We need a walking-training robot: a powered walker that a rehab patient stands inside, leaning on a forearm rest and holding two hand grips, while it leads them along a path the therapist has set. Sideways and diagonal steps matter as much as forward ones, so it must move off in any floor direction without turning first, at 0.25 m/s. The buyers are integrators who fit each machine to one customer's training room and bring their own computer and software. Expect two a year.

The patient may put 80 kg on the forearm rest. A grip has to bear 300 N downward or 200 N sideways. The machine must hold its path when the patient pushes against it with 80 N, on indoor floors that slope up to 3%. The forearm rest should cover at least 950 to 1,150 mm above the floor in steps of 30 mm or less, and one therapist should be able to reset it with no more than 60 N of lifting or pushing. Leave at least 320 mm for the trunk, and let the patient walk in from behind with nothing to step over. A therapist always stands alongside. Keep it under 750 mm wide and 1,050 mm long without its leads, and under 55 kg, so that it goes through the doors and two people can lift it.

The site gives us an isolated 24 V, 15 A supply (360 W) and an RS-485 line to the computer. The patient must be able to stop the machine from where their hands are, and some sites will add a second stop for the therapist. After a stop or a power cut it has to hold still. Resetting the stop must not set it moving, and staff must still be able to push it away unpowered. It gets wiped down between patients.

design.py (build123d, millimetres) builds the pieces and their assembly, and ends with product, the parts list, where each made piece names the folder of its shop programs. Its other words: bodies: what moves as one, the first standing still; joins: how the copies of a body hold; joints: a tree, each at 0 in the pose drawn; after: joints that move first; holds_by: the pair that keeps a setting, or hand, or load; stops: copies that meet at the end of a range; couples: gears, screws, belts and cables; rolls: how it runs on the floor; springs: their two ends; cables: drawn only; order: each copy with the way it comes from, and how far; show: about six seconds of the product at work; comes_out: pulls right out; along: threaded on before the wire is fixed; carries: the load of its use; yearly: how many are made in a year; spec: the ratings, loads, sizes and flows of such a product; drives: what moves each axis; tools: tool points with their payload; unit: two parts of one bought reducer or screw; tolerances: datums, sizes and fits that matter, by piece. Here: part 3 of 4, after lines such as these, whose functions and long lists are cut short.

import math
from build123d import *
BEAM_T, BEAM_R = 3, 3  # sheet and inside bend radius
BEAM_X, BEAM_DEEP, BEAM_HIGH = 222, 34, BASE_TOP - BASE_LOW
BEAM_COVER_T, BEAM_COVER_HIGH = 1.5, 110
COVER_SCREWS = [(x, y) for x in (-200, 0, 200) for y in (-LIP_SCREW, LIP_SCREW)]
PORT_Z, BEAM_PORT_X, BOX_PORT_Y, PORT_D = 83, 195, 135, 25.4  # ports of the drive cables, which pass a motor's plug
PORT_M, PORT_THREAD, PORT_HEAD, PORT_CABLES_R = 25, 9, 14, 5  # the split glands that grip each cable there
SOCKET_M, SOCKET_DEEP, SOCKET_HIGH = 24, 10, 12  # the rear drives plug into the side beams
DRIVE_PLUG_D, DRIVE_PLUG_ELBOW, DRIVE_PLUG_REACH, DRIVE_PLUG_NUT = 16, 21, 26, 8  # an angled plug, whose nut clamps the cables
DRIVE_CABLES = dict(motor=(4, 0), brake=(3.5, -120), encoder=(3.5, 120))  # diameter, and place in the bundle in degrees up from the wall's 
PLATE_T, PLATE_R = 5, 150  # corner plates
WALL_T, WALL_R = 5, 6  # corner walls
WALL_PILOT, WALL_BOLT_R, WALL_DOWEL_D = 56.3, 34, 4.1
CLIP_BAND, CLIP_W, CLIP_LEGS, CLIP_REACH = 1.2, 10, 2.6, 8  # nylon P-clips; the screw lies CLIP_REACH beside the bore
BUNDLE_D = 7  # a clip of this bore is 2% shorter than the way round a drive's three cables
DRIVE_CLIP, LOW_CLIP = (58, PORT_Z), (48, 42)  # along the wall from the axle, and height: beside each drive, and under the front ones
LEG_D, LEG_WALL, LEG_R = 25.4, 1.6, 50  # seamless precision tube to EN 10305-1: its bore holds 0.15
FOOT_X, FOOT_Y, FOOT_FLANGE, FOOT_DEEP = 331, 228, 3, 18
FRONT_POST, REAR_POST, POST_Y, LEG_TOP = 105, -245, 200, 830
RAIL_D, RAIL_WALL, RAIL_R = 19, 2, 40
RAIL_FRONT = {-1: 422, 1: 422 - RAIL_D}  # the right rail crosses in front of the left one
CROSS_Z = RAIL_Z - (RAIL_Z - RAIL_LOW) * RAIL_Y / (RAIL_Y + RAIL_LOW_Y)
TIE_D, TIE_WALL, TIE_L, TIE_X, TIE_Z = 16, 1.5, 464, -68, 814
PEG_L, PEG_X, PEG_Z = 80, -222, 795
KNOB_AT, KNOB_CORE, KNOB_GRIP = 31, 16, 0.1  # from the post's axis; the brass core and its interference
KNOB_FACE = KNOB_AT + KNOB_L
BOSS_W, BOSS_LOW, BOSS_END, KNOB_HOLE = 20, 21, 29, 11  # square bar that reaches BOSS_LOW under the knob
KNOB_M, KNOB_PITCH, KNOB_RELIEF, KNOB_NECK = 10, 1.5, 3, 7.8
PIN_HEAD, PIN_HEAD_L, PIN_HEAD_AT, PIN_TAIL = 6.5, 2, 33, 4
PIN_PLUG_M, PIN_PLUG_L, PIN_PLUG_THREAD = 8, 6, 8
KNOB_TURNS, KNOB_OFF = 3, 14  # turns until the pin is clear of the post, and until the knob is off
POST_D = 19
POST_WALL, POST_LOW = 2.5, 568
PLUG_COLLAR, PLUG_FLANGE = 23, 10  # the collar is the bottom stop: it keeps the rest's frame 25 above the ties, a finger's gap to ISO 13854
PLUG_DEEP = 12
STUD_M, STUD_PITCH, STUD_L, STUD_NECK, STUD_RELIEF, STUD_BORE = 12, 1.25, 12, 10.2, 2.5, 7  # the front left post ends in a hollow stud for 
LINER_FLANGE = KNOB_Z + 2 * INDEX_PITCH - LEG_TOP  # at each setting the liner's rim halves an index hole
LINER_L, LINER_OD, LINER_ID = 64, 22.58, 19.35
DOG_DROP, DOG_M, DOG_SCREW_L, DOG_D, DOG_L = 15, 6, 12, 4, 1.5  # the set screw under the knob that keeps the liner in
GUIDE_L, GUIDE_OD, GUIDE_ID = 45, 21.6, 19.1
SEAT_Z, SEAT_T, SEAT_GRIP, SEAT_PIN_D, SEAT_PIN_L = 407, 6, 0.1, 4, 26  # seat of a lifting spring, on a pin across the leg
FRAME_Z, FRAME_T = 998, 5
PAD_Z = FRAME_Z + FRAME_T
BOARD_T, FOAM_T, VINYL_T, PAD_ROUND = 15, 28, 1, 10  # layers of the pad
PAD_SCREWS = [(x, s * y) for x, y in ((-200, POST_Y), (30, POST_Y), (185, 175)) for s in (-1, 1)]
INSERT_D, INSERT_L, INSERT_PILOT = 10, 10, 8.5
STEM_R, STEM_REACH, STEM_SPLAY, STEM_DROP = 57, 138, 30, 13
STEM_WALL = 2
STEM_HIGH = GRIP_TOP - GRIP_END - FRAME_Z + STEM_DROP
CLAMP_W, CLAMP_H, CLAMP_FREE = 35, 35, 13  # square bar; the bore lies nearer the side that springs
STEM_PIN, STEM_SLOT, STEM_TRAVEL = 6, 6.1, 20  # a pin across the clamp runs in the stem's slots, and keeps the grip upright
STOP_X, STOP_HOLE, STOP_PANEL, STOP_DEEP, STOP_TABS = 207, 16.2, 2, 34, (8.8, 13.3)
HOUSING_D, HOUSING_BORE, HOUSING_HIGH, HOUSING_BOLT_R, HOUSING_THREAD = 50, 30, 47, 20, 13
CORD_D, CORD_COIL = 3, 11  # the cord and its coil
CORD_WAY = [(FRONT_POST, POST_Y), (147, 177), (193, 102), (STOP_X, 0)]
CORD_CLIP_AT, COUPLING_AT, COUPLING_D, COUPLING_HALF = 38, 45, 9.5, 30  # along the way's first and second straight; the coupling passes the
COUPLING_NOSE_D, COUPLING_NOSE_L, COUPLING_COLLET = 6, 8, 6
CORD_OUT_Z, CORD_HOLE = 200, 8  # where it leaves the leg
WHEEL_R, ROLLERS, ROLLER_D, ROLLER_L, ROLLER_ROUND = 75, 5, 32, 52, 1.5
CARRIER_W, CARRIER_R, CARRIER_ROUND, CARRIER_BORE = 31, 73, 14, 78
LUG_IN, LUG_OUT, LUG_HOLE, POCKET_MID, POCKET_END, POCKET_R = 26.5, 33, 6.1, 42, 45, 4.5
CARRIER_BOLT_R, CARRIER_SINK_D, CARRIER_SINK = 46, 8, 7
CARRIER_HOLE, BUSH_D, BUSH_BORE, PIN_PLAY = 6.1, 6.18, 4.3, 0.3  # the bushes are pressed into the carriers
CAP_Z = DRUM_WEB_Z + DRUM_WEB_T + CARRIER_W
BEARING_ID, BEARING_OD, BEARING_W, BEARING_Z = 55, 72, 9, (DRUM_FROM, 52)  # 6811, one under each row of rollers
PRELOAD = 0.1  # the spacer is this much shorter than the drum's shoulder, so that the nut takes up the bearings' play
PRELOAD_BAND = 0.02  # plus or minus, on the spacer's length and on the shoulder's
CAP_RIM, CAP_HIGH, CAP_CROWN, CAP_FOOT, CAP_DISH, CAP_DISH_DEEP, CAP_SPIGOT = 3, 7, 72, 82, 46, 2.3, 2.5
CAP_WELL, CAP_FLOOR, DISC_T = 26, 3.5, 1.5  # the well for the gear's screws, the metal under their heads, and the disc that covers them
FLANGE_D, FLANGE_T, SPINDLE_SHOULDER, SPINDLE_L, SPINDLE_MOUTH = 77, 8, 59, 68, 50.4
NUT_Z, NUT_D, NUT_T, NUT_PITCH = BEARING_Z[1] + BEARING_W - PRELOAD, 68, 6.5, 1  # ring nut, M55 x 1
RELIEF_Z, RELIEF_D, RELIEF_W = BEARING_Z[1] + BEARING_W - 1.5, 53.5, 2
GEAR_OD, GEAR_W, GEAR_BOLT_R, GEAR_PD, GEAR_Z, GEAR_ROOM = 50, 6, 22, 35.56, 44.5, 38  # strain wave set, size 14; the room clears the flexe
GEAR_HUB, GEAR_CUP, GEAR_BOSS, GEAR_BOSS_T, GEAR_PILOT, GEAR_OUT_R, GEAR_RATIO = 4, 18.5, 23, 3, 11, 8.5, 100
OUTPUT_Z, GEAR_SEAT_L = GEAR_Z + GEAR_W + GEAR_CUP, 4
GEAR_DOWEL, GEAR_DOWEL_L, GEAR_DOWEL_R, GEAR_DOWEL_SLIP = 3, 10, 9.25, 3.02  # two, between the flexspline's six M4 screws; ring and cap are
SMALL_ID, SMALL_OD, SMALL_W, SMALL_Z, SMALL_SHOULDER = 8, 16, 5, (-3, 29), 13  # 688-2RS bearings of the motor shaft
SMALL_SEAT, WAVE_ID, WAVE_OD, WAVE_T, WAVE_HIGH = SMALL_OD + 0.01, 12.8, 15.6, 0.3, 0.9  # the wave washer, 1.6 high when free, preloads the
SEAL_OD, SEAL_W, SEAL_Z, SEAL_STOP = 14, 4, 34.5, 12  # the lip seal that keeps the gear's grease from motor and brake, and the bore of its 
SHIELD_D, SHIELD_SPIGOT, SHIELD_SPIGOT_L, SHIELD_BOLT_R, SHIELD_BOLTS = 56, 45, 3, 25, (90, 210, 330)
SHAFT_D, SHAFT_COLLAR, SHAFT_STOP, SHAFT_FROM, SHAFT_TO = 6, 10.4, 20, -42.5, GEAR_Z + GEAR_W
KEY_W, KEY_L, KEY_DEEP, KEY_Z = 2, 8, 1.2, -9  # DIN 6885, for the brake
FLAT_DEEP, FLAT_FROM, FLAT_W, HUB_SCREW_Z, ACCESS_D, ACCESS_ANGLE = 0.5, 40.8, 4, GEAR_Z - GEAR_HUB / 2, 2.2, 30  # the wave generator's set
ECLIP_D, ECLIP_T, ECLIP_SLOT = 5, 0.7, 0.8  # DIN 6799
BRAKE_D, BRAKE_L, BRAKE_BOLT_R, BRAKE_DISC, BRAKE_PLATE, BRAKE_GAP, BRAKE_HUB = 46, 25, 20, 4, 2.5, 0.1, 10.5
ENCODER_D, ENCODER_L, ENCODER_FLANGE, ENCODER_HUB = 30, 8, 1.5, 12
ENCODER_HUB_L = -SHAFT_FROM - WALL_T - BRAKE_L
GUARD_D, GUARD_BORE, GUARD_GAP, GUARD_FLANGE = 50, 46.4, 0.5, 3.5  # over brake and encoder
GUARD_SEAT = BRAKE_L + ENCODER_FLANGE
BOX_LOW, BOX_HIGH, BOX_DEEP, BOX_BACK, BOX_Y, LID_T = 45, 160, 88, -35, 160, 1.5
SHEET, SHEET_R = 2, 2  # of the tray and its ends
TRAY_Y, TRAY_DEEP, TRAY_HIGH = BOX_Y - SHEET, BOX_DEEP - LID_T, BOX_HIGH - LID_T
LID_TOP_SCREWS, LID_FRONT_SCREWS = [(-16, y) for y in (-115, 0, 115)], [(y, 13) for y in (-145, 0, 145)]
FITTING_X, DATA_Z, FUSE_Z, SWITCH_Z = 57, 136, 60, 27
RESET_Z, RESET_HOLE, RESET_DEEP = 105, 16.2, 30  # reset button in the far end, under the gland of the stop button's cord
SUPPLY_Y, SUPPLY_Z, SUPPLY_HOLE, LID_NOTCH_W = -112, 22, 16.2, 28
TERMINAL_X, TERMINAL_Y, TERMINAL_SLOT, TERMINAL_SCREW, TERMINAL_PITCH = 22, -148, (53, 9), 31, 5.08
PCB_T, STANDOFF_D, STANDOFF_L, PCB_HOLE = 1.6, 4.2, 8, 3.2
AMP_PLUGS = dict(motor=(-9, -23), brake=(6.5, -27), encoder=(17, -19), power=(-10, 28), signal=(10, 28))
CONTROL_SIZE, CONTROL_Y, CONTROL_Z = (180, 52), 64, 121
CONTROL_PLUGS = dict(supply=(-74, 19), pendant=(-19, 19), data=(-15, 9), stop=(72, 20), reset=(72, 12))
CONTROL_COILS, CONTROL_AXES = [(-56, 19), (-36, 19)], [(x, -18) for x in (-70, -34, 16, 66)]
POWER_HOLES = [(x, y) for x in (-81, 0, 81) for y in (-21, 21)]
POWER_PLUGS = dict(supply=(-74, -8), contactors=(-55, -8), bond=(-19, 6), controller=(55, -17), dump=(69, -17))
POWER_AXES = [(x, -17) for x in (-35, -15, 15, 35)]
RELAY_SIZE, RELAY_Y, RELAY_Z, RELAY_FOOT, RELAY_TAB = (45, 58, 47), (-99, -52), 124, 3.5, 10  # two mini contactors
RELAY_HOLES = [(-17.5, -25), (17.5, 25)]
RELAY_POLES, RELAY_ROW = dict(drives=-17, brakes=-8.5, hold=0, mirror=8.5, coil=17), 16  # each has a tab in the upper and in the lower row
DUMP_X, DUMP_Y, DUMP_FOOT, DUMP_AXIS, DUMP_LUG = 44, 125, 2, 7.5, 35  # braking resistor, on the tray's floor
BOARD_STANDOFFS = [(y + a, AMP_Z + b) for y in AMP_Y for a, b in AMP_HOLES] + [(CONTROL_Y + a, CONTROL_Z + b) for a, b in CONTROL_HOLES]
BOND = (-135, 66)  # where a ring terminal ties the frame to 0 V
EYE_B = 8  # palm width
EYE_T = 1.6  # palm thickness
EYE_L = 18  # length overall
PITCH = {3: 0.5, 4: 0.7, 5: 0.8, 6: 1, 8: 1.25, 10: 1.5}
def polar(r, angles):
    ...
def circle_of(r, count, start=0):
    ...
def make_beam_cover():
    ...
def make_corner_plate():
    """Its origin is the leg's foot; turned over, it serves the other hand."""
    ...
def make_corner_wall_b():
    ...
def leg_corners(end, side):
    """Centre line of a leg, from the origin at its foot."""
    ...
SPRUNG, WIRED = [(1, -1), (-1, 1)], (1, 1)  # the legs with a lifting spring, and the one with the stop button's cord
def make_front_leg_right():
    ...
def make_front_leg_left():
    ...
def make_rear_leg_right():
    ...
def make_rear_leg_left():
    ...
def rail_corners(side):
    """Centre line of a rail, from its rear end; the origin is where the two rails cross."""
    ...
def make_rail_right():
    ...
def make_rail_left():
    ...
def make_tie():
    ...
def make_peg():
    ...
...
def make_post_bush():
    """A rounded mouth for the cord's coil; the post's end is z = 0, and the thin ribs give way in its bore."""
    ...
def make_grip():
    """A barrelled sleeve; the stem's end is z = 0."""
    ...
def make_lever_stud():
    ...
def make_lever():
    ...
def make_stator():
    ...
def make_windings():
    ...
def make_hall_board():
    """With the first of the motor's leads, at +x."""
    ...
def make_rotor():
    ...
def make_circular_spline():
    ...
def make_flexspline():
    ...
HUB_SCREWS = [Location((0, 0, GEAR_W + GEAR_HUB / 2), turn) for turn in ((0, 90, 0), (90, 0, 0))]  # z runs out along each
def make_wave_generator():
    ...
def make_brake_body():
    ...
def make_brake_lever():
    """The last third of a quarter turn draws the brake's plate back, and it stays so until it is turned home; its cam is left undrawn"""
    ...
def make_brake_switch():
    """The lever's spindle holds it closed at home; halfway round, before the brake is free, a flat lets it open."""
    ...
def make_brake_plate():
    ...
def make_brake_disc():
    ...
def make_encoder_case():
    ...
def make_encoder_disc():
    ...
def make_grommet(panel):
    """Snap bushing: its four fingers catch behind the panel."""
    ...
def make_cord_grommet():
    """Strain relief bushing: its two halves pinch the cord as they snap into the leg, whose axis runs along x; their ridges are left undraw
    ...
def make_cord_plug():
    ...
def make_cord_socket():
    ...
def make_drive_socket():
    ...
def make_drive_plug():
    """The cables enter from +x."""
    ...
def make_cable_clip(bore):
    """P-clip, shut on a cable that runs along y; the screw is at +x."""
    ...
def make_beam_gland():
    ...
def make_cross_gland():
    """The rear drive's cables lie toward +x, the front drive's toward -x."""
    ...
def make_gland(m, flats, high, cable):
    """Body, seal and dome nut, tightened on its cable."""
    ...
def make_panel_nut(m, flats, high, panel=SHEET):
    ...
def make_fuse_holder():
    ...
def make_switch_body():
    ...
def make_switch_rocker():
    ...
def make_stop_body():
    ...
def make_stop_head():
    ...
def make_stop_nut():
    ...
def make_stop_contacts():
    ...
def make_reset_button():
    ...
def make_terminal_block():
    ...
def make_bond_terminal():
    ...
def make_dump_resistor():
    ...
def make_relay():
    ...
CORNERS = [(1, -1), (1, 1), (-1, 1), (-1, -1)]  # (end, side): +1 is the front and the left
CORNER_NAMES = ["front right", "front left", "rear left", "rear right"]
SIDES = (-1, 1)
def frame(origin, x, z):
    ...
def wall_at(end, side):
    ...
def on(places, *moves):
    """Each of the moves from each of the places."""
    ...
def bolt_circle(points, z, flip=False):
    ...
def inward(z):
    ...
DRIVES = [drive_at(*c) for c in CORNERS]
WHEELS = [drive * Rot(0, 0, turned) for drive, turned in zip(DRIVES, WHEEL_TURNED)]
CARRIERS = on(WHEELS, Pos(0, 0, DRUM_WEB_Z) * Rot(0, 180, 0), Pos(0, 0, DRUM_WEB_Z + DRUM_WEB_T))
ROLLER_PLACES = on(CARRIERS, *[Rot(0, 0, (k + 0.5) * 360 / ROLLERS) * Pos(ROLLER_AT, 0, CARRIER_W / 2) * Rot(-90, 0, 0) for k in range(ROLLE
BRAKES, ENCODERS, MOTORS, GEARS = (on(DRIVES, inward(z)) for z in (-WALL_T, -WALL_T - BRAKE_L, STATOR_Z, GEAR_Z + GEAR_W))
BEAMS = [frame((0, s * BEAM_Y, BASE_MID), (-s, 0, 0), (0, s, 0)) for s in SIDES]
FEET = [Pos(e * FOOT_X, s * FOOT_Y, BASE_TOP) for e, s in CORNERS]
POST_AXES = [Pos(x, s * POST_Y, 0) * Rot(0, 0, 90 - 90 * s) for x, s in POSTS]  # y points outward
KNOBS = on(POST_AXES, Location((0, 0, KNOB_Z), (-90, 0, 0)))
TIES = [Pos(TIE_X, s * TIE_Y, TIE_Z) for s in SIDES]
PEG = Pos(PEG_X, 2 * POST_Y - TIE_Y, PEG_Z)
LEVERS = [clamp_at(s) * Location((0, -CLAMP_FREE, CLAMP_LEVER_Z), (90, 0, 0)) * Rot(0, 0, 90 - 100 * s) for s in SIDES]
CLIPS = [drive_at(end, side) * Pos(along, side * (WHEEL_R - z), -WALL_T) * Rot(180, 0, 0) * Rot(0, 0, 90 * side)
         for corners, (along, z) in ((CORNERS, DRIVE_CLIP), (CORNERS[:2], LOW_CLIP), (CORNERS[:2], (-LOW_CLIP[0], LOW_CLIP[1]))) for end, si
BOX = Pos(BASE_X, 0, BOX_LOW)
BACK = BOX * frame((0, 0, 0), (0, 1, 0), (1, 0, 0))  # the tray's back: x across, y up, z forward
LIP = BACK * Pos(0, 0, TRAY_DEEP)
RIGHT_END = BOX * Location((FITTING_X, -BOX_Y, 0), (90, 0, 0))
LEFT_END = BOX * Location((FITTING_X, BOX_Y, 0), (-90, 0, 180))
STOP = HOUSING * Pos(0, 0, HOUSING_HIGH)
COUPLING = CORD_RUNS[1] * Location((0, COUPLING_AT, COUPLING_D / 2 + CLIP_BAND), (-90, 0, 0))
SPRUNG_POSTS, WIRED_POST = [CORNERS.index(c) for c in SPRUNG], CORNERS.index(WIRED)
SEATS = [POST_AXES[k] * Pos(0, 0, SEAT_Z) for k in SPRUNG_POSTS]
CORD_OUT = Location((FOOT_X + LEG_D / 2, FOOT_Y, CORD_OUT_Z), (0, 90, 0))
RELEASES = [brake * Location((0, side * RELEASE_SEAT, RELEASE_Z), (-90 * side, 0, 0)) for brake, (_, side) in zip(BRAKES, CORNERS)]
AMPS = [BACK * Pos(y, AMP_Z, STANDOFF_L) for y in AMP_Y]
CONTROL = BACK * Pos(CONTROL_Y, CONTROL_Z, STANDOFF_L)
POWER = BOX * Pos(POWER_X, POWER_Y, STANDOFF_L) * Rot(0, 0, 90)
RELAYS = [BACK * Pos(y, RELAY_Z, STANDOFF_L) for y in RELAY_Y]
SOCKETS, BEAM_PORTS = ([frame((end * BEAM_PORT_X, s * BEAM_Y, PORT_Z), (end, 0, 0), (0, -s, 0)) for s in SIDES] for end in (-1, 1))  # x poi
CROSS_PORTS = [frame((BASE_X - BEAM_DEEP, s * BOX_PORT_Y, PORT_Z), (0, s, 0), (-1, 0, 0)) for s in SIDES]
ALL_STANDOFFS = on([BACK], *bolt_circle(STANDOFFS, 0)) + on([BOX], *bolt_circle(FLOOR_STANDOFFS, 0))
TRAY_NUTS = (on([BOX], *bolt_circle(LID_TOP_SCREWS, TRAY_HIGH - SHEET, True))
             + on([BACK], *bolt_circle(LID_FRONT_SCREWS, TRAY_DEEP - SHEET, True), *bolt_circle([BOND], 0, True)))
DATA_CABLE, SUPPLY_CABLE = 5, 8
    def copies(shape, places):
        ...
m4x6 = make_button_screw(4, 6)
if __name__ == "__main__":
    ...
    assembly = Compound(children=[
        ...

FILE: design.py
        *copies(make_corner_wall_b(), [wall_at(*CORNERS[k]) for k in (1, 3)]),  # Corner wall B
        *copies(make_corner_plate(), [foot * frame((0, 0, -PLATE_T / 2), (e, 0, 0), (0, 0, e * s)) for foot, (e, s) in zip(FEET, CORNERS)]),  # Corner plate
        *copies(make_beam_cover(), on(BEAMS, Pos(0, 0, BEAM_DEEP))),  # Beam cover
        *copies(make_button_screw(3, 5), on(BEAMS, *bolt_circle(COVER_SCREWS, BEAM_DEEP + BEAM_COVER_T))),  # Cover screw
        *copies(make_beam_gland(), BEAM_PORTS),  # Beam gland
        *copies(make_cross_gland(), CROSS_PORTS),  # Cross gland
        *copies(make_panel_nut(PORT_M, 30, 4, BEAM_T), BEAM_PORTS + CROSS_PORTS),  # Port nut
        *copies(make_drive_socket(), SOCKETS),  # Drive socket
        *copies(make_panel_nut(SOCKET_M, 28, 4, BEAM_T), SOCKETS),  # Drive socket nut
        *copies(make_drive_plug(), SOCKETS),  # Drive plug
        *copies(make_cable_clip(BUNDLE_D), CLIPS),  # Cable clip
        *copies(make_button_screw(4, 8), on(CLIPS, Pos(BUNDLE_D / 2 + CLIP_REACH, 0, CLIP_LEGS))),  # Clip screw
        # tube frame
        *copies(make_foot_plug(), FEET),  # Foot plug
        *copies(make_foot_screw(), on(FEET, inward(-PLATE_T))),  # Foot screw
        FEET[0] * Pos(0, 0, FOOT_FLANGE) * make_front_leg_right(),  # Front leg right-1
        FEET[1] * Pos(0, 0, FOOT_FLANGE) * make_front_leg_left(),  # Front leg left-1
        FEET[2] * Pos(0, 0, FOOT_FLANGE) * make_rear_leg_left(),  # Rear leg left-1
        FEET[3] * Pos(0, 0, FOOT_FLANGE) * make_rear_leg_right(),  # Rear leg right-1
        Pos(RAIL_FRONT[-1], 0, CROSS_Z) * make_rail_right(),  # Rail right-1
        Pos(RAIL_FRONT[1], 0, CROSS_Z) * make_rail_left(),  # Rail left-1
        *copies(make_tube_plug(RAIL_D, RAIL_WALL), [Pos(RAIL_FRONT[s], 0, CROSS_Z) * Location(rail_corners(s)[k], (0, -90, 0)) for s in SIDES for k in (0, -1)]),  # Rail plug
        *copies(make_tie(), TIES),  # Tie
        PEG * make_peg(),  # Peg-1
        *copies(make_tube_plug(TIE_D, TIE_WALL), [tube * Location((e * length / 2, 0, 0), (0, 90 * e, 0)) for tube, length in zip([*TIES, PEG], (TIE_L, TIE_L, PEG_L)) for e in (-1, 1)]),  # Tie plug
        # height setting
        *copies(make_knob_boss(), KNOBS),  # Knob boss
        *copies(make_knob_spindle(), KNOBS),  # Knob spindle
        *copies(make_knob(), KNOBS),  # Knob
        *copies(make_index_pin(), KNOBS),  # Index pin
        *copies(make_pin_spring(), on(KNOBS, Pos(0, 0, PIN_HEAD_AT + PIN_HEAD_L))),  # Pin spring
        *copies(make_set_screw(PIN_PLUG_M, PIN_PLUG_L), on(KNOBS, Pos(0, 0, KNOB_FACE))),  # Pin plug
        *copies(make_liner(), on(POST_AXES, Pos(0, 0, LEG_TOP))),  # Liner
        *copies(make_dog_screw(), on(KNOBS, Pos(0, DOG_DROP, LINER_OD / 2 - DOG_L + DOG_SCREW_L))),  # Liner screw
        *copies(make_sliding_post(), on(POST_AXES, Pos(0, 0, POST_LOW))),  # Sliding post
        *copies(make_guide(), on(POST_AXES, Pos(0, 0, POST_LOW))),  # Guide
        *copies(make_post_plug(), bolt_circle(POST_SCREWS, FRAME_Z, True)),  # Post plug
        POST_AXES[WIRED_POST] * inward(FRAME_Z) * make_post_stud(),  # Post stud-1
        POST_AXES[WIRED_POST] * Pos(0, 0, FRAME_Z + STUD_L) * make_stud_bush(),  # Stud bush-1
        POST_AXES[WIRED_POST] * inward(POST_LOW) * make_post_bush(),  # Post bush-1
        *copies(make_seat_pin(), on(SEATS, Location((0, SEAT_PIN_L / 2, -SEAT_PIN_D / 2), (90, 0, 0)))),  # Seat pin
        *copies(make_spring_seat(), SEATS),  # Spring seat
        *copies(make_spring_rod(), SEATS),  # Spring rod
        *copies(make_lift_spring(), on(SEATS, Pos(0, 0, SEAT_T))),  # Lift spring
        # forearm rest
        Pos(0, 0, FRAME_Z) * make_rest_frame(),  # Rest frame-1
        *copies(make_button_screw(8, 20), bolt_circle(POST_SCREWS, PAD_Z)),  # Post screw
        POST_AXES[WIRED_POST] * Pos(0, 0, PAD_Z) * make_stud_nut(),  # Stud nut-1
        Pos(0, 0, PAD_Z) * make_pad_board(),  # Pad board-1
        Pos(0, 0, PAD_Z + BOARD_T) * make_pad_foam(),  # Pad foam-1
        Pos(0, 0, PAD_Z) * make_pad_cover(),  # Pad cover-1
        *copies(make_wood_insert(), bolt_circle(PAD_SCREWS, PAD_Z, True)),  # Pad insert
        *copies(make_button_screw(6, 16), bolt_circle(PAD_SCREWS, FRAME_Z, True)),  # Pad screw
        *copies(make_grip_clamp(), [clamp_at(s) for s in SIDES]),  # Grip clamp
        *copies(make_button_screw(5, 16), bolt_circle(CLAMP_SCREWS, PAD_Z)),  # Clamp screw
        *copies(make_lever_stud(), LEVERS),  # Lever stud
        *copies(make_lever(), LEVERS),  # Lever
        *copies(make_grip_stem(), [stem_at(s) for s in SIDES]),  # Grip stem
        *copies(make_grip(), [stem_at(s) * Pos(0, 0, STEM_HIGH) for s in SIDES]),  # Grip
        *copies(make_tube_plug(POST_D, STEM_WALL), [stem_at(s) * Location((-STEM_REACH, 0, 0), (0, -90, 0)) for s in SIDES]),  # Stem plug
        *copies(make_dowel(STEM_PIN, CLAMP_W), [clamp_at(s) * Location((0, -CLAMP_FREE, 0), (-90, 0, 0)) for s in SIDES]),  # Stem pin
        # stop button
        HOUSING * make_stop_housing(),  # Stop housing-1
        *copies(make_button_screw(4, 16), bolt_circle(HOUSING_SCREWS, FRAME_Z, True)),  # Housing screw
        STOP * make_stop_body(),  # Stop button-1
        STOP * make_stop_head(),  # Stop button head-1
        STOP * make_stop_nut(),  # Stop button nut-1
        STOP * make_stop_contacts(),  # Stop button contacts-1
        COUPLING * make_cord_socket(),  # Cord socket-1
        COUPLING * inward(0) * make_cord_plug(),  # Cord plug-1
        CORD_CLIPS[0][1] * make_cable_clip(CORD_D),  # Cord clip-1
        CORD_CLIPS[1][1] * make_cable_clip(COUPLING_D),  # Socket clip-1
        *copies(make_button_screw(4, 8), bolt_circle(CORD_CLIP_SCREWS, PAD_Z + CLIP_LEGS)),  # Cord clip screw
        CORD_OUT * make_cord_grommet(),  # Cord grommet-1
        # drives, standing parts
        *copies(make_spindle(), DRIVES),  # Spindle
        *copies(make_dowel(4, 12), [wall_at(*c) * Pos(0, WALL_BOLT_R, 1 - WALL_T) for c in CORNERS]),  # Spindle dowel
        *copies(make_button_screw(5, 12), on(DRIVES, *bolt_circle(circle_of(WALL_BOLT_R, 4, 45), -WALL_T, True))),  # Spindle screw
        *copies(make_shaft_seal(), on(DRIVES, Pos(0, 0, SEAL_Z))),  # Shaft seal
        *copies(make_stator(), MOTORS),  # Stator
        *copies(make_windings(), MOTORS),  # Windings
        *copies(make_hall_board(), MOTORS),  # Hall board
        *copies(make_small_bearing_outer(), on(DRIVES, *[Pos(0, 0, z) for z in SMALL_Z])),  # Motor bearing outer ring
        *copies(make_end_shield(), DRIVES),  # End shield
        *copies(make_wave_washer(), on(DRIVES, Pos(0, 0, SMALL_Z[0] - WAVE_HIGH))),  # Wave washer
        *copies(make_cap_screw(3, 10), on(DRIVES, *bolt_circle(polar(SHIELD_BOLT_R, SHIELD_BOLTS), -WALL_T, True))),  # Shield screw
        *copies(make_brake_body(), BRAKES),  # Brake body
        *copies(make_brake_plate(), BRAKES),  # Brake plate
        *copies(make_encoder_case(), ENCODERS),  # Encoder case
        *copies(make_drive_guard(), BRAKES),  # Drive guard

        *copies(make_cap_screw(3, 35), on(BRAKES, *bolt_circle(circle_of(BRAKE_BOLT_R, 3, 60), GUARD_SEAT + GUARD_FLANGE))),  # Brake screw
        *copies(make_brake_lever(), RELEASES),  # Brake lever
        *copies(make_brake_switch(), RELEASES),  # Brake switch
        *copies(make_circular_spline(), GEARS),  # Circular spline
        *copies(make_cap_screw(3, 12), on(DRIVES, *bolt_circle(circle_of(GEAR_BOLT_R, 6), GEAR_Z + GEAR_W))),  # Spline screw
        *copies(make_wheel_bearing_inner(), on(DRIVES, Pos(0, 0, BEARING_Z[0]), Pos(0, 0, BEARING_Z[1] - PRELOAD))),  # Wheel bearing inner ring
        *copies(make_bearing_spacer(), on(DRIVES, inward(BEARING_Z[0] + BEARING_W + SPACER_L))),  # Bearing spacer
        *copies(make_bearing_nut(), on(DRIVES, Pos(0, 0, NUT_Z))),  # Bearing nut
        # drives, rotors
        *copies(make_motor_shaft(), DRIVES),  # Motor shaft
        *copies(make_rotor(), MOTORS),  # Rotor
        *copies(make_small_bearing_inner(), on(DRIVES, *[Pos(0, 0, z) for z in SMALL_Z])),  # Motor bearing inner ring
        *copies(make_key(), on(DRIVES, Location((SHAFT_D / 2 - KEY_DEEP, 0, KEY_Z), (0, 90, 0)))),  # Key
        *copies(make_wave_generator(), GEARS),  # Wave generator
        *copies(make_set_screw(3, 4), on(GEARS, *[screw * Pos(0, 0, SHAFT_D / 2 - flat + 4) for screw, flat in zip(HUB_SCREWS, (FLAT_DEEP, 0))])),  # Hub screw
        *copies(make_brake_disc(), BRAKES),  # Brake disc
        *copies(make_encoder_disc(), ENCODERS),  # Encoder disc
        *copies(make_set_screw(3, 3), on(ENCODERS, Location((SHAFT_D / 2 + 3, 0, ENCODER_HUB_L - 2.2), (0, 90, 0)))),  # Encoder screw
        # wheels
        *copies(make_drum(), WHEELS),  # Drum
        *copies(make_wheel_bearing_outer(), on(WHEELS, *[Pos(0, 0, z) for z in BEARING_Z])),  # Wheel bearing outer ring
        *copies(make_carrier(), CARRIERS),  # Carrier
        *copies(make_carrier_bush(), on(CARRIERS[::2], *bolt_circle(circle_of(CARRIER_BOLT_R, ROLLERS), BUSH_L, True))),  # Carrier bush
        *copies(make_cap_bush(), on(CARRIERS[1::2], *bolt_circle(circle_of(CARRIER_BOLT_R, ROLLERS), CARRIER_W, True))),  # Cap bush
        *copies(make_cap_screw(4, 30), on(CARRIERS[::2], *bolt_circle(circle_of(CARRIER_BOLT_R, ROLLERS), BUSH_L))),  # Carrier screw
        *copies(make_roller(), ROLLER_PLACES),  # Roller
        *copies(make_roller_sleeve(), ROLLER_PLACES),  # Roller sleeve
        *copies(make_roller_pin(), ROLLER_PLACES),  # Roller pin
        *copies(make_e_clip(), on(ROLLER_PLACES, Location((0, 0, -LUG_OUT - PIN_PLAY - ECLIP_T), (0, 0, 180)))),  # Roller clip
        *copies(make_hub_cap(), WHEELS),  # Hub cap
        *copies(make_cap_screw(4, 40), on(WHEELS, *bolt_circle(circle_of(CARRIER_BOLT_R, ROLLERS), CAP_Z + CAP_RIM))),  # Cap screw
        *copies(make_flexspline(), on(WHEELS, inward(GEAR_Z + GEAR_W))),  # Flexspline
        *copies(make_clamp_ring(), on(WHEELS, inward(OUTPUT_Z - GEAR_BOSS_T))),  # Clamp ring
        *copies(make_dowel(GEAR_DOWEL, GEAR_DOWEL_L), on(WHEELS, *bolt_circle(circle_of(GEAR_DOWEL_R, 2, 90), OUTPUT_Z + CAP_FLOOR - 0.3, True))),  # Output dowel
        *copies(make_cap_screw(4, 12), on(WHEELS, *bolt_circle(circle_of(GEAR_OUT_R, 6), OUTPUT_Z + CAP_FLOOR))),  # Output screw
        *copies(make_cap_disc(), on(WHEELS, Pos(0, 0, CAP_Z + CAP_HIGH - CAP_DISH_DEEP))),  # Cap disc
        # electrical box
        BOX * make_box_tray(),  # Box tray-1
        BOX * Location((0, -TRAY_Y, 0), (90, 0, 0)) * make_box_end_right(),  # Box end right-1
        BOX * Location((0, BOX_Y, 0), (90, 0, 0)) * make_box_end_left(),  # Box end left-1
        BOX * make_box_cover(),  # Box cover-1
        *copies(make_clinch_nut(4), TRAY_NUTS),  # Tray nut
        *copies(make_clinch_nut(3), on([BOX], *bolt_circle(TERMINAL_SCREWS, TRAY_HIGH, True))),  # Terminal nut
        *copies(make_button_screw(4, 8), on([BACK], *bolt_circle(TRAY_BOLTS, SHEET))),  # Tray screw
        BACK * Pos(*BOND, SHEET) * Rot(0, 0, 90) * make_bond_terminal(),  # Bond terminal-1
        BACK * Pos(*BOND, SHEET + EYE_T) * m4x6,  # Bond screw-1
        *copies(m4x6, on([BOX], *bolt_circle(LID_TOP_SCREWS, BOX_HIGH)) + on([BACK], *bolt_circle(LID_FRONT_SCREWS, BOX_DEEP))),  # Box cover screw
        *copies(make_grommet(SHEET), on([BACK], *bolt_circle(TRAY_PORTS, SHEET))),  # Box grommet
        *copies(make_standoff(), ALL_STANDOFFS),  # Standoff
        *copies(make_amplifier_board(), AMPS),  # Amplifier board
        CONTROL * make_controller_board(),  # Controller board-1
        POWER * make_power_board(),  # Power board-1
        *copies(make_button_screw(3, 6), on([BACK], *bolt_circle(BOARD_STANDOFFS, STANDOFF_L + PCB_T)) + on([POWER], *bolt_circle(POWER_HOLES, PCB_T))),  # Board screw
        *copies(make_relay(), RELAYS),  # Contactor
        *copies(make_button_screw(3, 8), on(RELAYS, *bolt_circle(RELAY_HOLES, RELAY_FOOT))),  # Contactor screw
        BOX * Pos(DUMP_X, DUMP_Y, SHEET) * make_dump_resistor(),  # Braking resistor-1
        *copies(make_clinch_nut(3), on([BOX], *bolt_circle(DUMP_SCREWS, 0, True))),  # Resistor nut
        *copies(make_button_screw(3, 6), on([BOX], *bolt_circle(DUMP_SCREWS, SHEET + DUMP_FOOT))),  # Resistor screw
        LIP * Pos(SUPPLY_Y, SUPPLY_Z, 0) * make_gland(16, 19, 23, SUPPLY_CABLE),  # Supply gland-1
        LIP * Pos(SUPPLY_Y, SUPPLY_Z, 0) * make_panel_nut(16, 22, 5),  # Supply gland nut-1
        RIGHT_END * Pos(0, DATA_Z, 0) * make_gland(12, 15, 21, DATA_CABLE),  # Data gland-1
        RIGHT_END * Pos(0, DATA_Z, 0) * make_panel_nut(12, 18, 5),  # Data gland nut-1
        RIGHT_END * Pos(0, FUSE_Z, 0) * make_fuse_holder(),  # Fuse holder-1
        RIGHT_END * Pos(0, FUSE_Z, 0) * make_panel_nut(14, 18, 4),  # Fuse holder nut-1
        RIGHT_END * Pos(0, SWITCH_Z, 0) * make_switch_body(),  # Main switch-1
        RIGHT_END * Pos(0, SWITCH_Z, 0) * make_switch_rocker(),  # Main switch rocker-1
        LEFT_END * Pos(0, DATA_Z, 0) * make_gland(12, 15, 21, CORD_D),  # Cord gland-1
        LEFT_END * Pos(0, DATA_Z, 0) * make_panel_nut(12, 18, 5),  # Cord gland nut-1
        LEFT_END * Pos(0, RESET_Z, 0) * make_reset_button(),  # Reset button-1
        LEFT_END * Pos(0, RESET_Z, 0) * make_panel_nut(16, 19, 3),  # Reset button nut-1
        BOX * Pos(TERMINAL_X, TERMINAL_Y, BOX_HIGH) * make_terminal_block(),  # Pendant terminals-1
        *copies(make_button_screw(3, 6), on([BOX], *bolt_circle(TERMINAL_SCREWS, BOX_HIGH + 3))),  # Terminal screw
    ])


# ================================================================ product
def each(piece, count, start=1):
    return [f"{piece}-{k}" for k in range(start, start + count)]


def share(k, **counts):
    """The k-th share of the copies of each piece named."""
    return [copy for piece, count in counts.items() for copy in each(piece.replace("_", " "), count, k * count + 1)]


def point(place, x=0, y=0, z=0):
    return [round(v, 3) for v in (place * Pos(x, y, z)).position]


def way(place, x=0, y=0, z=1):
    return [round(v, 6) for v in (place * Pos(x, y, z)).position - place.position]


def made(name, material, finish, **more):
    return {name: {"folder": name.lower().replace(" ", "_"), "material": material, "finish": finish, **more}}


def bought(name, what, finish=None, material=None, grams=None, **more):
    return {name: {"bought": what, **{k: v for k, v in dict(finish=finish, material=material, grams=grams).items() if v}, **more}}


def thread(male, d, pitch, start, end):
    return [{"male": male, "d": d, "pitch": pitch, "from": start, "to": end}]


def preload_faces(r, *heights):
    """Close bands on the faces that set the wheel bearings' preload."""
    return [{"at": [r, 0, z], "place": PRELOAD_BAND} for z in heights]


def cable(d, finish, *corners, body="base"):
    """A cable on one body, straight from corner to corner, with bends of a little over three diameters."""
    points = [Vector(p) for p in corners]
    ways = [(b - a).normalized() for a, b in zip(points, points[1:])]
    through = [(points[0], ways[0])]
    for p, a, b in zip(points[1:], ways, ways[1:]):
        tangent = 3.3 * d * math.tan(math.radians(a.get_angle(b)) / 2)
        through += [(p - a * tangent, a), (p + b * tangent, b)]
    through.append((points[-1], ways[-1]))
    apart = [q for k, q in enumerate(through) if k == 0 or (q[0] - through[k - 1][0]).length > 1]
    return {"d": d, "finish": finish, "through": [[body, [round(v, 2) for v in p], [round(v, 4) for v in w]] for p, w in apart]}


PLUG_HIGH, TURN_OUT = PCB_T + 12, 30  # the plugs' tops above a board's underside, and where their cables turn


def plug(board, place, high=PLUG_HIGH):
    return point(board, *place, high)


def drive_cables(k):
    """Motor, brake and encoder cable of one drive. A rear drive's end in its plug; from the socket they run on through the side beam and under the front drive.
    Every length that lies open has a clip or a gland at both ends."""
    (end, side), drive, front = CORNERS[k], DRIVES[k], DRIVES[CORNERS.index((1, CORNERS[k][1]))]
    amp, (socket, beam_port, cross_port) = AMPS[(0, 3, 2, 1)[k]], (places[SIDES.index(side)] for places in (SOCKETS, BEAM_PORTS, CROSS_PORTS))
    starts = dict(motor=[(18.5, 0, 6), (27, 0, -10)], brake=[(BRAKE_D / 2, 0, -17), (32, 0, -17)], encoder=[(ENCODER_D / 2, 0, -35), (31, 0, -35)])
    lead, bend = 12, 15  # from a clip's middle, and from a gland's or socket's end, to the cable's next corner
    for name, (d, angle) in DRIVE_CABLES.items():
        (near, up), = polar((BUNDLE_D - d) / 2, [angle])
        in_beam, in_cross = polar(PORT_CABLES_R, [angle, 180 - angle / 2 if end > 0 else angle / 2])

        def through_clip(wall, along, z, more):
            return point(wall, along + more, -side * (z + up - WHEEL_R), near - WALL_T - CLIP_BAND - BUNDLE_D / 2)

        def through_port(port, across, high, out):
            return [*point(port, across, 0, out)[:2], PORT_Z + high]

        corners = [*(point(drive, *p) for p in starts[name]), through_clip(drive, *DRIVE_CLIP, -lead), through_clip(drive, *DRIVE_CLIP, lead)]
        if end < 0:
            yield cable(d, "yellow plastic", *corners, through_port(socket, DRIVE_PLUG_REACH - DRIVE_PLUG_NUT, up, DRIVE_PLUG_ELBOW - near))
            corners = [*(through_port(socket, 0, in_beam[1], -SOCKET_DEEP - more) for more in (0, bend)), *(through_port(beam_port, *in_beam, out) for out in (-SOCKET_DEEP - bend, PORT_HEAD + bend)),
                       through_clip(front, -LOW_CLIP[0], LOW_CLIP[1], -lead - 2), through_clip(front, *LOW_CLIP, lead)]
        corners += [through_port(cross_port, *in_cross, out) for out in (PORT_HEAD + bend, -PORT_THREAD)]
        last = plug(amp, AMP_PLUGS[name], TURN_OUT - 2 if end > 0 else TURN_OUT + 3)
        yield cable(d, "yellow plastic", *corners, (last[0], corners[-1][1], last[2]), last, plug(amp, AMP_PLUGS[name]))


def stop_cord():
    """A retractile cord of four cores: one tail through its clip to the coupling under the pad, the coil in post and leg, and the other tail through the leg's
    strain relief to the controller. A short lead runs from the coupling to the button."""
    (x, y), white, (first, second, third) = CORD_WAY[0], "white plastic", CORD_RUNS
    flat, clipped, arch = CORD_D / 2 + 0.2, CORD_D / 2 + CLIP_BAND, BOARD_T - CORD_D / 2 - 0.1  # above the frame
    top, low, gland, pins = FRAME_Z - PLUG_FLANGE - PLUG_DEEP - 8, SEAT_Z, LEFT_END * Pos(0, DATA_Z, 0), COUPLING_HALF - COUPLING_COLLET
    knees = [point(FEET[WIRED_POST] * Pos(0, 0, FOOT_FLANGE + inside), *corner) for corner, inside in zip(leg_corners(*WIRED)[2:0:-1], (CORD_D, -CORD_D))]
    stripped, last = point(HOUSING, HOUSING_BORE / 2 - 2, 0, flat), plug(CONTROL, CONTROL_PLUGS["stop"], FITTING_X - STANDOFF_L)
    tabs = [(a * STOP_TABS[0] / 2, b * STOP_TABS[1] / 2) for a in SIDES for b in SIDES]
    return [
        cable(CORD_D, white, (x, y, top), point(first, z=arch), point(first, 0, 15, arch), point(first, 0, CORD_CLIP_AT - CLIP_W, clipped), point(second, z=clipped),
              point(COUPLING, z=-COUPLING_HALF - 3), point(COUPLING, z=-pins), body="rest"),
        cable(CORD_D, white, point(COUPLING, z=pins), point(COUPLING, z=COUPLING_HALF + 3), point(third, z=flat), stripped, body="rest"),
        *[cable(1, "blue plastic", stripped, point(HOUSING, *tab, flat), point(STOP, *tab, -STOP_DEEP), body="rest") for tab in tabs],
        # the coil is 380 long when closed and draws out to 1100; the rest's travel asks 410 to 715. It is drawn by its outline
        {"d": CORD_COIL, "finish": white, "through": [["rest", [x, y, top], [0, 0, -1]], ["base", [x, y, low], [0, 0, -1]]]},
        cable(CORD_D, white, (x, y, low), *knees, (FOOT_X - 5, FOOT_Y, CORD_OUT_Z), point(CORD_OUT, z=15), point(gland, z=FOOT_Y - BOX_Y), point(gland, z=-10), last,
              plug(CONTROL, CONTROL_PLUGS["stop"])),
    ]


def box_wiring():
    def inside(x, y, z):
        return point(BOX, x, y, z)

    def tab(k, name, row, more=0):
        return point(RELAYS[k], RELAY_POLES[name], row * RELAY_ROW, RELAY_SIZE[2] + RELAY_TAB + more)

    def pole(k, out):
        return inside(TERMINAL_X + (4.5 - k) * TERMINAL_PITCH, TERMINAL_Y - out, BOX_HIGH + 6)

    def into(board, place, out, x=0, y=0):
        """The last two corners of a cable that ends in a plug, or in one of its poles."""
        return [plug(board, (place[0] + x, place[1] + y), high) for high in (out, PLUG_HIGH)]

    def riser(d, place, board, socket):
        """From the power board straight up, and back to an upright board."""
        low, high = plug(POWER, place, PLUG_HIGH + 20), plug(board, socket)
        return cable(d, black, plug(POWER, place), low, (low[0] - 12, *high[1:]), high)

    red, black, grey, blue, feed, switched = "red plastic", "black plastic", "light grey plastic", "blue plastic", POWER_PLUGS["supply"], POWER_PLUGS["contactors"]
    sheath, fuse_end, fuse_side, switch, half, lug = TRAY_DEEP - 10, 43 - BOX_Y, 34 - BOX_Y, 25 - BOX_Y, 2.85, SHEET + DUMP_AXIS + 1
    return [
        cable(SUPPLY_CABLE, grey, (720, -10, 4), (600, -50, 4), inside(135, SUPPLY_Y, SUPPLY_Z), inside(sheath, SUPPLY_Y, SUPPLY_Z)),
        cable(3, red, inside(sheath, SUPPLY_Y + 1.6, SUPPLY_Z), inside(FITTING_X, fuse_end + 11, SUPPLY_Z), inside(FITTING_X, fuse_end + 11, FUSE_Z), inside(FITTING_X, fuse_end, FUSE_Z)),
        cable(3, red, inside(FITTING_X, fuse_side, FUSE_Z - 6.5), inside(FITTING_X, fuse_side + 2, SWITCH_Z + 3.5), inside(FITTING_X, switch, SWITCH_Z + 3.5)),
        cable(3, red, inside(FITTING_X, switch, SWITCH_Z - 3.5), inside(FITTING_X, switch + 14, SWITCH_Z - 3.5), inside(48, switch + 30, 44), *into(POWER, feed, 36, y=half)),
        cable(3, black, inside(sheath, SUPPLY_Y - 1.6, SUPPLY_Z), inside(65, SUPPLY_Y - 1.6, SUPPLY_Z), inside(65, SUPPLY_Y + 12, 44), *into(POWER, feed, 36, y=-half)),
        # each rail goes up through the first contactor and back through the second
        *[wire for name, d, x, out in (("drives", 3, -half, 12), ("brakes", 2, half, 16)) for wire in (
            *[cable(d, red, tab(k, name, -1), tab(k, name, -1, out), *into(POWER, switched, 40, x, y)) for k, y in enumerate((half, -half))],
            cable(d, red, tab(0, name, 1), tab(0, name, 1, out), tab(1, name, 1, out), tab(1, name, 1)))],
        *[cable(1.4, blue, tab(k, name, row), tab(k, name, row, 7), *into(CONTROL, place, 64, 5 * (j - 1) + 1.25 * row))
          for k, place in enumerate(CONTROL_COILS) for j, name in enumerate(("hold", "mirror", "coil")) for row in (-1, 1)],
        *[riser(5, place, amp, AMP_PLUGS["power"]) for place, amp in zip(POWER_AXES, AMPS)],
        cable(3.5, black, *into(POWER, POWER_PLUGS["controller"], 100)[::-1], *into(CONTROL, CONTROL_PLUGS["supply"], 50)),
        # the braking resistor's rear lead passes under the last amplifier
        *[cable(2.4, black, *into(POWER, POWER_PLUGS["dump"], 26, 2 * s)[::-1], *[inside(DUMP_X + x, DUMP_Y - 22, z) for x, z in run], inside(DUMP_X + s * DUMP_LUG, DUMP_Y - 1, lug))
          for s, run in ((-1, [(0, 34), (-DUMP_LUG / 3, lug), (-DUMP_LUG, lug)]), (1, [(DUMP_LUG, 34)]))],
        *[cable(3.5, grey, *into(amp, AMP_PLUGS["signal"], 26)[::-1], plug(CONTROL, (place[0], place[1] - 28), 26), *into(CONTROL, place, 26)) for amp, place in zip(AMPS, CONTROL_AXES)],
        cable(3, black, point(LEFT_END, 0, RESET_Z, -RESET_DEEP), point(LEFT_END, 0, RESET_Z, -RESET_DEEP - 18), inside(FITTING_X, BOX_Y - RESET_DEEP - 18, CONTROL_Z + CONTROL_PLUGS["reset"][1]),
              *into(CONTROL, CONTROL_PLUGS["reset"], 36)),
        cable(3, black, *into(CONTROL, CONTROL_PLUGS["pendant"], 38)[::-1], inside(46, -20, 156), inside(46, TERMINAL_Y + 4, 156)),
        *[cable(1.4, black, pole(k, 4), pole(k, 12), pole(k + 2, 12), pole(k + 2, 4)) for k in (0, 3)],  # links in place of a second stop button, on a pendant
        cable(DATA_CABLE, grey, (760, 20, 2.5), (705, -10, 2.5), (672, -45, 25), (630, -110, 78), (580, -170, 128), (525, -205, 165), inside(FITTING_X, -BOX_Y - 45, DATA_Z),
              inside(FITTING_X, -BOX_Y + 14, DATA_Z), inside(61, -BOX_Y + 36, RELAY_Z), *into(CONTROL, CONTROL_PLUGS["data"], 53)),
        cable(2.6, "green plastic", *into(POWER, POWER_PLUGS["bond"], 62)[::-1], inside(44, BOND[0] + 8, 74),
              *[point(BACK, BOND[0], BOND[1] + y, z) for y, z in ((30, 36), (30, SHEET + 2), (EYE_L - EYE_B / 2, SHEET + 2))]),  # bonds the frame to 0 V
    ]


WHITE, STEEL, SHEET_STEEL, ALUMINIUM, ACETAL, STAINLESS = "#efecdc paint", "mild steel S235", "steel DC01", "aluminium 6061-T6", "acetal (POM)", "stainless steel 304"
MOTOR = "frameless brushless motor kit 40 x 10, bore 17, 24 V 2.7 A, 0.11 N m, with Hall sensors and short leads"
GEAR = "strain wave reducer, cup component set 14, 100 to 1, 7.8 N m, 28 N m peak, wave generator with Oldham hub, output boss drilled for six M4 screws and two 3 mm dowels"
BRAKE = "spring-applied brake 0.25 N m, 24 V, bore 6, 46 x 25, with latching hand release and its interlock microswitch, 30 V 0.5 A"
ENCODER = "incremental hollow-shaft encoder, 500 lines, 5 V, open collector, bore 6"
WHEEL_BEARING = "deep groove ball bearing 6811-2RS, 55 x 72 x 9"
MOTOR_BEARING = "deep groove ball bearing 688-2RS, 8 x 16 x 5"
LEVER = "adjustable clamping lever M6 x 25, lever 45 mm, zinc"
STOP_BUTTON = "emergency stop button 16 mm, 30 mm head, twist release, 2 NC"
RESET_BUTTON = "push button 16 mm, momentary, 1 changeover contact, 24 V 1 A"
CONNECTOR = "keyed, latching round connector, 16 poles, 7.5 A, panel socket for a 25.4 mm hole, and angled plug with cable clamp"
CORD_COUPLING = "keyed push-pull cable coupling, 4 poles, 2 A, 9.5 x 60, plug and socket with cord collets"
PORT_GLAND = "split nylon cable gland M25 x 1.5, with a slit clamping insert for {} cables of 3.5 to 4 mm"
SWITCH = "snap-in rocker switch for a 23 mm hole, on-off, 20 A at 24 V DC"
FUSE = "panel fuse holder 6.3 x 32 with 15 A slow fuse"
GLANDS = {16: "nylon cable gland M16 x 1.5 with locknut, for 8 mm cable", 12: "nylon cable gland M12 x 1.5 with locknut, for 3 to 6 mm cable"}
STANDARD = {"ISO7380 M3x6": ["Board screw", "Terminal screw", "Resistor screw"], "ISO7380 M3x8": ["Contactor screw"], "ISO7380 M4x6": ["Box cover screw", "Bond screw"],
            "ISO7380 M4x8": ["Tray screw", "Clip screw", "Cord clip screw"], "ISO7380 M4x16": ["Housing screw"], "ISO7380 M3x5": ["Cover screw"],
            "CLINCH M3": ["Terminal nut", "Resistor nut"], "CLINCH M4": ["Cross member nut", "Tray nut"],
            "ISO7380 M5x12": ["Spindle screw"], "ISO7380 M5x16": ["Clamp screw"], "ISO7380 M6x16": ["Pad screw"], "ISO7380 M8x20": ["Post screw"], "ISO4017 M10x20": ["Foot screw"],
            "ISO4762 M3x10": ["Shield screw"], "ISO4762 M3x12": ["Spline screw"], "ISO4762 M3x35": ["Brake screw"], "ISO4762 M4x12": ["Output screw"], "ISO4762 M4x30": ["Carrier screw"],
            "ISO4762 M4x40": ["Cap screw"], "ISO4026 M3x3": ["Encoder screw"], "ISO4026 M3x4": ["Hub screw"],
            "ISO2338 3x10": ["Output dowel"], "ISO2338 4x12": ["Spindle dowel"], "ISO2338 6x35": ["Stem pin"], "DIN6799 5": ["Roller clip"],
            "STANDOFF M3x8": ["Standoff"], "ISO4035 M12x1.25": ["Stud nut"]}

PIECES = {name: entry for piece in [
    *[made(name, STEEL, WHITE) for name in ("Side beam", "Cross member", "Corner wall A", "Corner wall B", "Corner plate", "Foot plug", "Front leg right", "Front leg left",
                                            "Rear leg right", "Rear leg left", "Rail right", "Rail left", "Tie", "Peg")],
    *[made(name, SHEET_STEEL, WHITE) for name in ("Beam cover", "Cap disc", "Box tray", "Box end right", "Box end left", "Box cover")],
    made("Knob boss", STEEL, WHITE, threads=thread(False, KNOB_M, KNOB_PITCH, [0, 0, BOSS_END], [0, 0, LEG_D / 2])
         + thread(False, DOG_M, PITCH[DOG_M], [0, DOG_DROP, BOSS_END], [0, DOG_DROP, LEG_D / 2])),
    made("Knob spindle", "brass C360", "brass", threads=thread(True, KNOB_M, KNOB_PITCH, [0, 0, POST_D / 2], [0, 0, KNOB_AT - KNOB_RELIEF])),
    made("Knob", ACETAL, "black plastic"),
    *[made(name, ACETAL, "white plastic") for name in ("Liner", "Carrier", "Spring seat")],
    made("Stop housing", ACETAL, "yellow plastic"),
    *[made(name, "spring steel", "bright steel") for name in ("Lift spring", "Pin spring")],
    *[made(name, STAINLESS, "polished stainless steel") for name in ("Sliding post", "Post plug", "Grip stem")],
    made("Rest frame", "structural steel S355", "black paint"),
    made("Pad board", "plywood", "black paint"),
    made("Pad foam", "foam", "grey foam"),
    made("Pad cover", "leather", "#1b1e1d plastic"),
    *[made(name, ALUMINIUM, "aluminium") for name in ("Grip clamp", "Bearing spacer", "Drum")],
    made("Spindle", ALUMINIUM, "aluminium", threads=thread(True, BEARING_ID, NUT_PITCH, [0, 0, RELIEF_Z + RELIEF_W], [0, 0, SPINDLE_L])),
    made("Bearing nut", "steel C45", "blackened steel", threads=thread(False, BEARING_ID, NUT_PITCH, [0, 0, 0], [0, 0, NUT_T])),
    made("Drive guard", ALUMINIUM, "#202124 anodised"),
    made("Hub cap", ALUMINIUM, "white paint"),
    made("End shield", "steel C45", "blackened steel"),
    made("Motor shaft", "steel C45", "steel"),
    *[made(name, STAINLESS, "stainless steel") for name in ("Clamp ring", "Carrier bush", "Cap bush", "Index pin", "Spring rod")],
    made("Roller", "rubber PU", "#8c8038 plastic"),  # polyurethane of 92 Shore A, hard enough to keep the carriers off the floor under load
    *[made(name, "phosphor bronze", "bronze") for name in ("Roller sleeve", "Guide")],
    *[made(name, "FR4", "green") for name in ("Amplifier board", "Controller board", "Power board")],
    made("Post stud", STAINLESS, "polished stainless steel", threads=thread(True, STUD_M, STUD_PITCH, [0, 0, -STUD_L], [0, 0, -STUD_RELIEF])),
    made("Stud bush", ACETAL, "white plastic"),
    *[bought(name, what, "zinc steel" if what.startswith(("ISO7380", "ISO4762", "ISO4017")) else None) for what, names in STANDARD.items() for name in names],
    bought("Stator", MOTOR, "steel", "laminated silicon steel", 37),
    bought("Windings", MOTOR, "copper", "copper, potted", 32),
    bought("Hall board", MOTOR, "green", "glass-epoxy board", 1.5),
    bought("Rotor", MOTOR, "nickel", "steel ring with neodymium magnets", 26),
    bought("Circular spline", GEAR, "grey steel", "cast iron", 45),
    bought("Flexspline", GEAR, "bright steel", "alloy steel", 18),
    bought("Wave generator", GEAR, "bright steel", "bearing steel", 27,
           threads=[entry for screw in HUB_SCREWS for entry in thread(False, 3, 0.5, point(screw, z=SHAFT_D / 2), point(screw, z=7.3))]),
    bought("Brake body", BRAKE, "blackened steel", STEEL, 148),
    bought("Brake plate", BRAKE, "grey steel", STEEL, 29),
    bought("Brake lever", BRAKE, "blackened steel", STEEL, 10),
    bought("Brake switch", BRAKE, "black plastic", "PBT-GF30", 0.3),
    bought("Brake disc", BRAKE, "black", "steel hub, aluminium disc with linings", 13),
    bought("Encoder case", ENCODER, "black plastic", "PBT-GF30", 10),
    bought("Encoder disc", ENCODER, "brass", "brass", 8, threads=thread(False, 3, 0.5, [ENCODER_HUB / 2, 0, ENCODER_HUB_L - 2.2], [SHAFT_D / 2, 0, ENCODER_HUB_L - 2.2])),
    bought("Wheel bearing inner ring", WHEEL_BEARING, "ground steel", "bearing steel", 32),
    bought("Wheel bearing outer ring", WHEEL_BEARING, "ground steel", "bearing steel", 51),
    bought("Motor bearing inner ring", MOTOR_BEARING, "ground steel", "bearing steel", 1.3),
    bought("Motor bearing outer ring", MOTOR_BEARING, "ground steel", "bearing steel", 2.7),
    bought("Shaft seal", "rotary shaft seal 8 x 14 x 4, type A, fkm", "brown rubber", "rubber FKM", 0.7),
    bought("Pin plug", "ISO4026 M8x6", "brass"),
    bought("Seat pin", "slotted spring pin ISO 8752, 4 x 26", "zinc steel", "spring steel", 1.5),
    bought("Wave washer", "wave spring washer for bearing 625, 15.6 x 12.8 x 0.3, 50 N", "bright steel", "spring steel", 0.15, flexible=True),
    bought("Liner screw", "set screw with short dog point, ISO 4028, M6 x 12", "zinc steel", "alloy steel", 1.7, threads=thread(True, DOG_M, PITCH[DOG_M], [0, 0, 0], [0, 0, DOG_L - DOG_SCREW_L])),
    bought("Key", "parallel key DIN6885 A 2 x 2 x 8, steel C45", "bright steel", "steel C45", 0.24),
    bought("Roller pin", "headed pin with clip groove, 6 mm, grip 66.3, hardened stainless", "stainless steel", "stainless steel 420", 16),
    bought("Pad insert", "screw-in insert nut for wood, M6, 10 x 10", "zinc", "zinc alloy", 2.5,
           threads=thread(True, INSERT_D, -2.5, [0, 0, 0], [0, 0, -INSERT_L]) + thread(False, 6, 1, [0, 0, -2], [0, 0, -INSERT_L])),
    bought("Tie plug", "tube end plug or cap, plug for tube dia. 16 x 1-2", "dark grey plastic", "polyethylene", 1, flexible=True),
    bought("Rail plug", "tube end plug for tube dia. 19 x 2", "white plastic", "polyethylene", 1.4, flexible=True),
    bought("Stem plug", "tube end plug for tube dia. 19 x 2", "grey plastic", "polyethylene", 1.4, flexible=True),
    bought("Grip", "push-on handgrip 34 x 94 for 19 mm tube", "black rubber", "rubber", 55),
    bought("Lever stud", LEVER, "zinc steel", "mild steel", 11, threads=thread(True, 6, 1, [0, 0, 0], [0, 0, -25])),
    bought("Lever", LEVER, "chrome", "zinc die casting", 28),
    *[bought(name, PORT_GLAND.format(count), "#d8c58a plastic", "pa6", 10, threads=thread(True, PORT_M, 1.5, [0, 0, 0], [0, 0, -PORT_THREAD])) for name, count in (("Beam gland", 3), ("Cross gland", 6))],
    bought("Port nut", "gland locknut M25 x 1.5", "nickel", "brass", 10, threads=thread(False, PORT_M, 1.5, [0, 0, -BEAM_T], [0, 0, -BEAM_T - 4])),
    bought("Box grommet", "nylon snap bushing, bore 21, for a 25.4 mm hole in 2 mm sheet", "black plastic", "pa6", 0.7, flexible=True),
    *[bought(name, f"nylon P-clip {bore:g} mm, 10 wide, M4", "white plastic", "pa6", 0.7) for name, bore in (("Cable clip", BUNDLE_D), ("Cord clip", CORD_D), ("Socket clip", COUPLING_D))],
    bought("Cord grommet", "nylon strain relief bushing for an 8 mm hole and a 3 mm cord", "white plastic", "pa6", 0.7),
    bought("Post bush", "ribbed tube end cable bush for tube dia. 19 x 2.5, bore 12", "white plastic", "polyethylene", 0.6, flexible=True),
    *[bought(name, CORD_COUPLING, "chrome", "brass", 9) for name in ("Cord plug", "Cord socket")],
    bought("Drive socket", CONNECTOR, "#d8c58a plastic", "pa6", 12, threads=thread(True, SOCKET_M, 1, [0, 0, -2], [0, 0, -SOCKET_DEEP])),
    bought("Drive socket nut", CONNECTOR, "#d8c58a plastic", "pa6", 1, threads=thread(False, SOCKET_M, 1, [0, 0, -BEAM_T], [0, 0, -BEAM_T - 4])),
    bought("Drive plug", CONNECTOR, "#d8c58a plastic", "pa6", 9),
    *[entry for name, m in (("Supply gland", 16), ("Data gland", 12), ("Cord gland", 12)) for entry in (
        bought(name, GLANDS[m], "black plastic", "pa6", 0.4 * m, threads=thread(True, m, 1.5, [0, 0, 0], [0, 0, -7])),
        bought(name + " nut", GLANDS[m], "black plastic", "pa6", 1.2, threads=thread(False, m, 1.5, [0, 0, -SHEET], [0, 0, -7])))],
    bought("Fuse holder", FUSE, "black plastic", "bakelite", 14, threads=thread(True, 14, 1, [0, 0, 0], [0, 0, -12])),
    bought("Fuse holder nut", FUSE, "black plastic", "pa6", 1, threads=thread(False, 14, 1, [0, 0, -SHEET], [0, 0, -6])),
    bought("Main switch", SWITCH, "black plastic", "pa6", 6),
    bought("Main switch rocker", SWITCH, "black plastic", "pc", 2.5),
    bought("Stop button", STOP_BUTTON, "black plastic", "pa6", 5, threads=thread(True, 16, 1, [0, 0, -9.5], [0, 0, -0.5])),
    bought("Stop button head", STOP_BUTTON, "red plastic", "pa6", 6),
    bought("Stop button nut", STOP_BUTTON, "grey plastic", "pa6", 1.5, threads=thread(False, 16, 1, [0, 0, -STOP_PANEL - 4], [0, 0, -STOP_PANEL])),
    bought("Stop button contacts", STOP_BUTTON, "grey plastic", "pa6", 5),
    bought("Reset button", RESET_BUTTON, "blue plastic", "pa6", 8, threads=thread(True, 16, 1, [0, 0, -10], [0, 0, -0.5])),
    bought("Reset button nut", RESET_BUTTON, "grey plastic", "pa6", 0.4, threads=thread(False, 16, 1, [0, 0, -SHEET - 3], [0, 0, -SHEET])),
    bought("Pendant terminals", "feed-through terminal block, 10 poles, 5.08 pitch, 12 A", "#1f7a45 plastic", "pa6", 22),
    bought("Bond terminal", "bare ring terminal 2.5 mm2, M4", "tin", "copper, tinned", 1.2),
    bought("Braking resistor", "aluminium-housed wirewound resistor, 3.9 ohm, size 50", "gold anodised aluminium", "aluminium", 32),
    bought("Contactor", "mini contactor with tabs, 3 NO 20 A at 24 V DC and 1 NC mirror contact, suppressed coil 24 V 1.8 W", "grey plastic", "PBT-GF30", 220),
] for name, entry in piece.items()}

LEGS = ["Front leg right-1", "Front leg left-1", "Rear leg left-1", "Rear leg right-1"]
WALLS = ["Corner wall A-1", "Corner wall B-1", "Corner wall A-2", "Corner wall B-2"]
FOUR, ALL_ROLLERS = range(1, 5), range(1, len(ROLLER_PLACES) + 1)
LOWEST, HIGHEST = LEG_TOP + LINER_FLANGE + PLUG_FLANGE - FRAME_Z, LEG_TOP - LINER_L - POST_LOW - GUIDE_L
UNLOCKED = {f"{name} knob": 360 * KNOB_TURNS for name in CORNER_NAMES}


def put(copies, come_from=None, travel=40, **more):
    return {"put": [copies] if isinstance(copies, str) else copies, **({"from": list(come_from), "travel": travel} if come_from else {}), **more}


def group(name, *steps):
    return {"group": name, "steps": list(steps)}
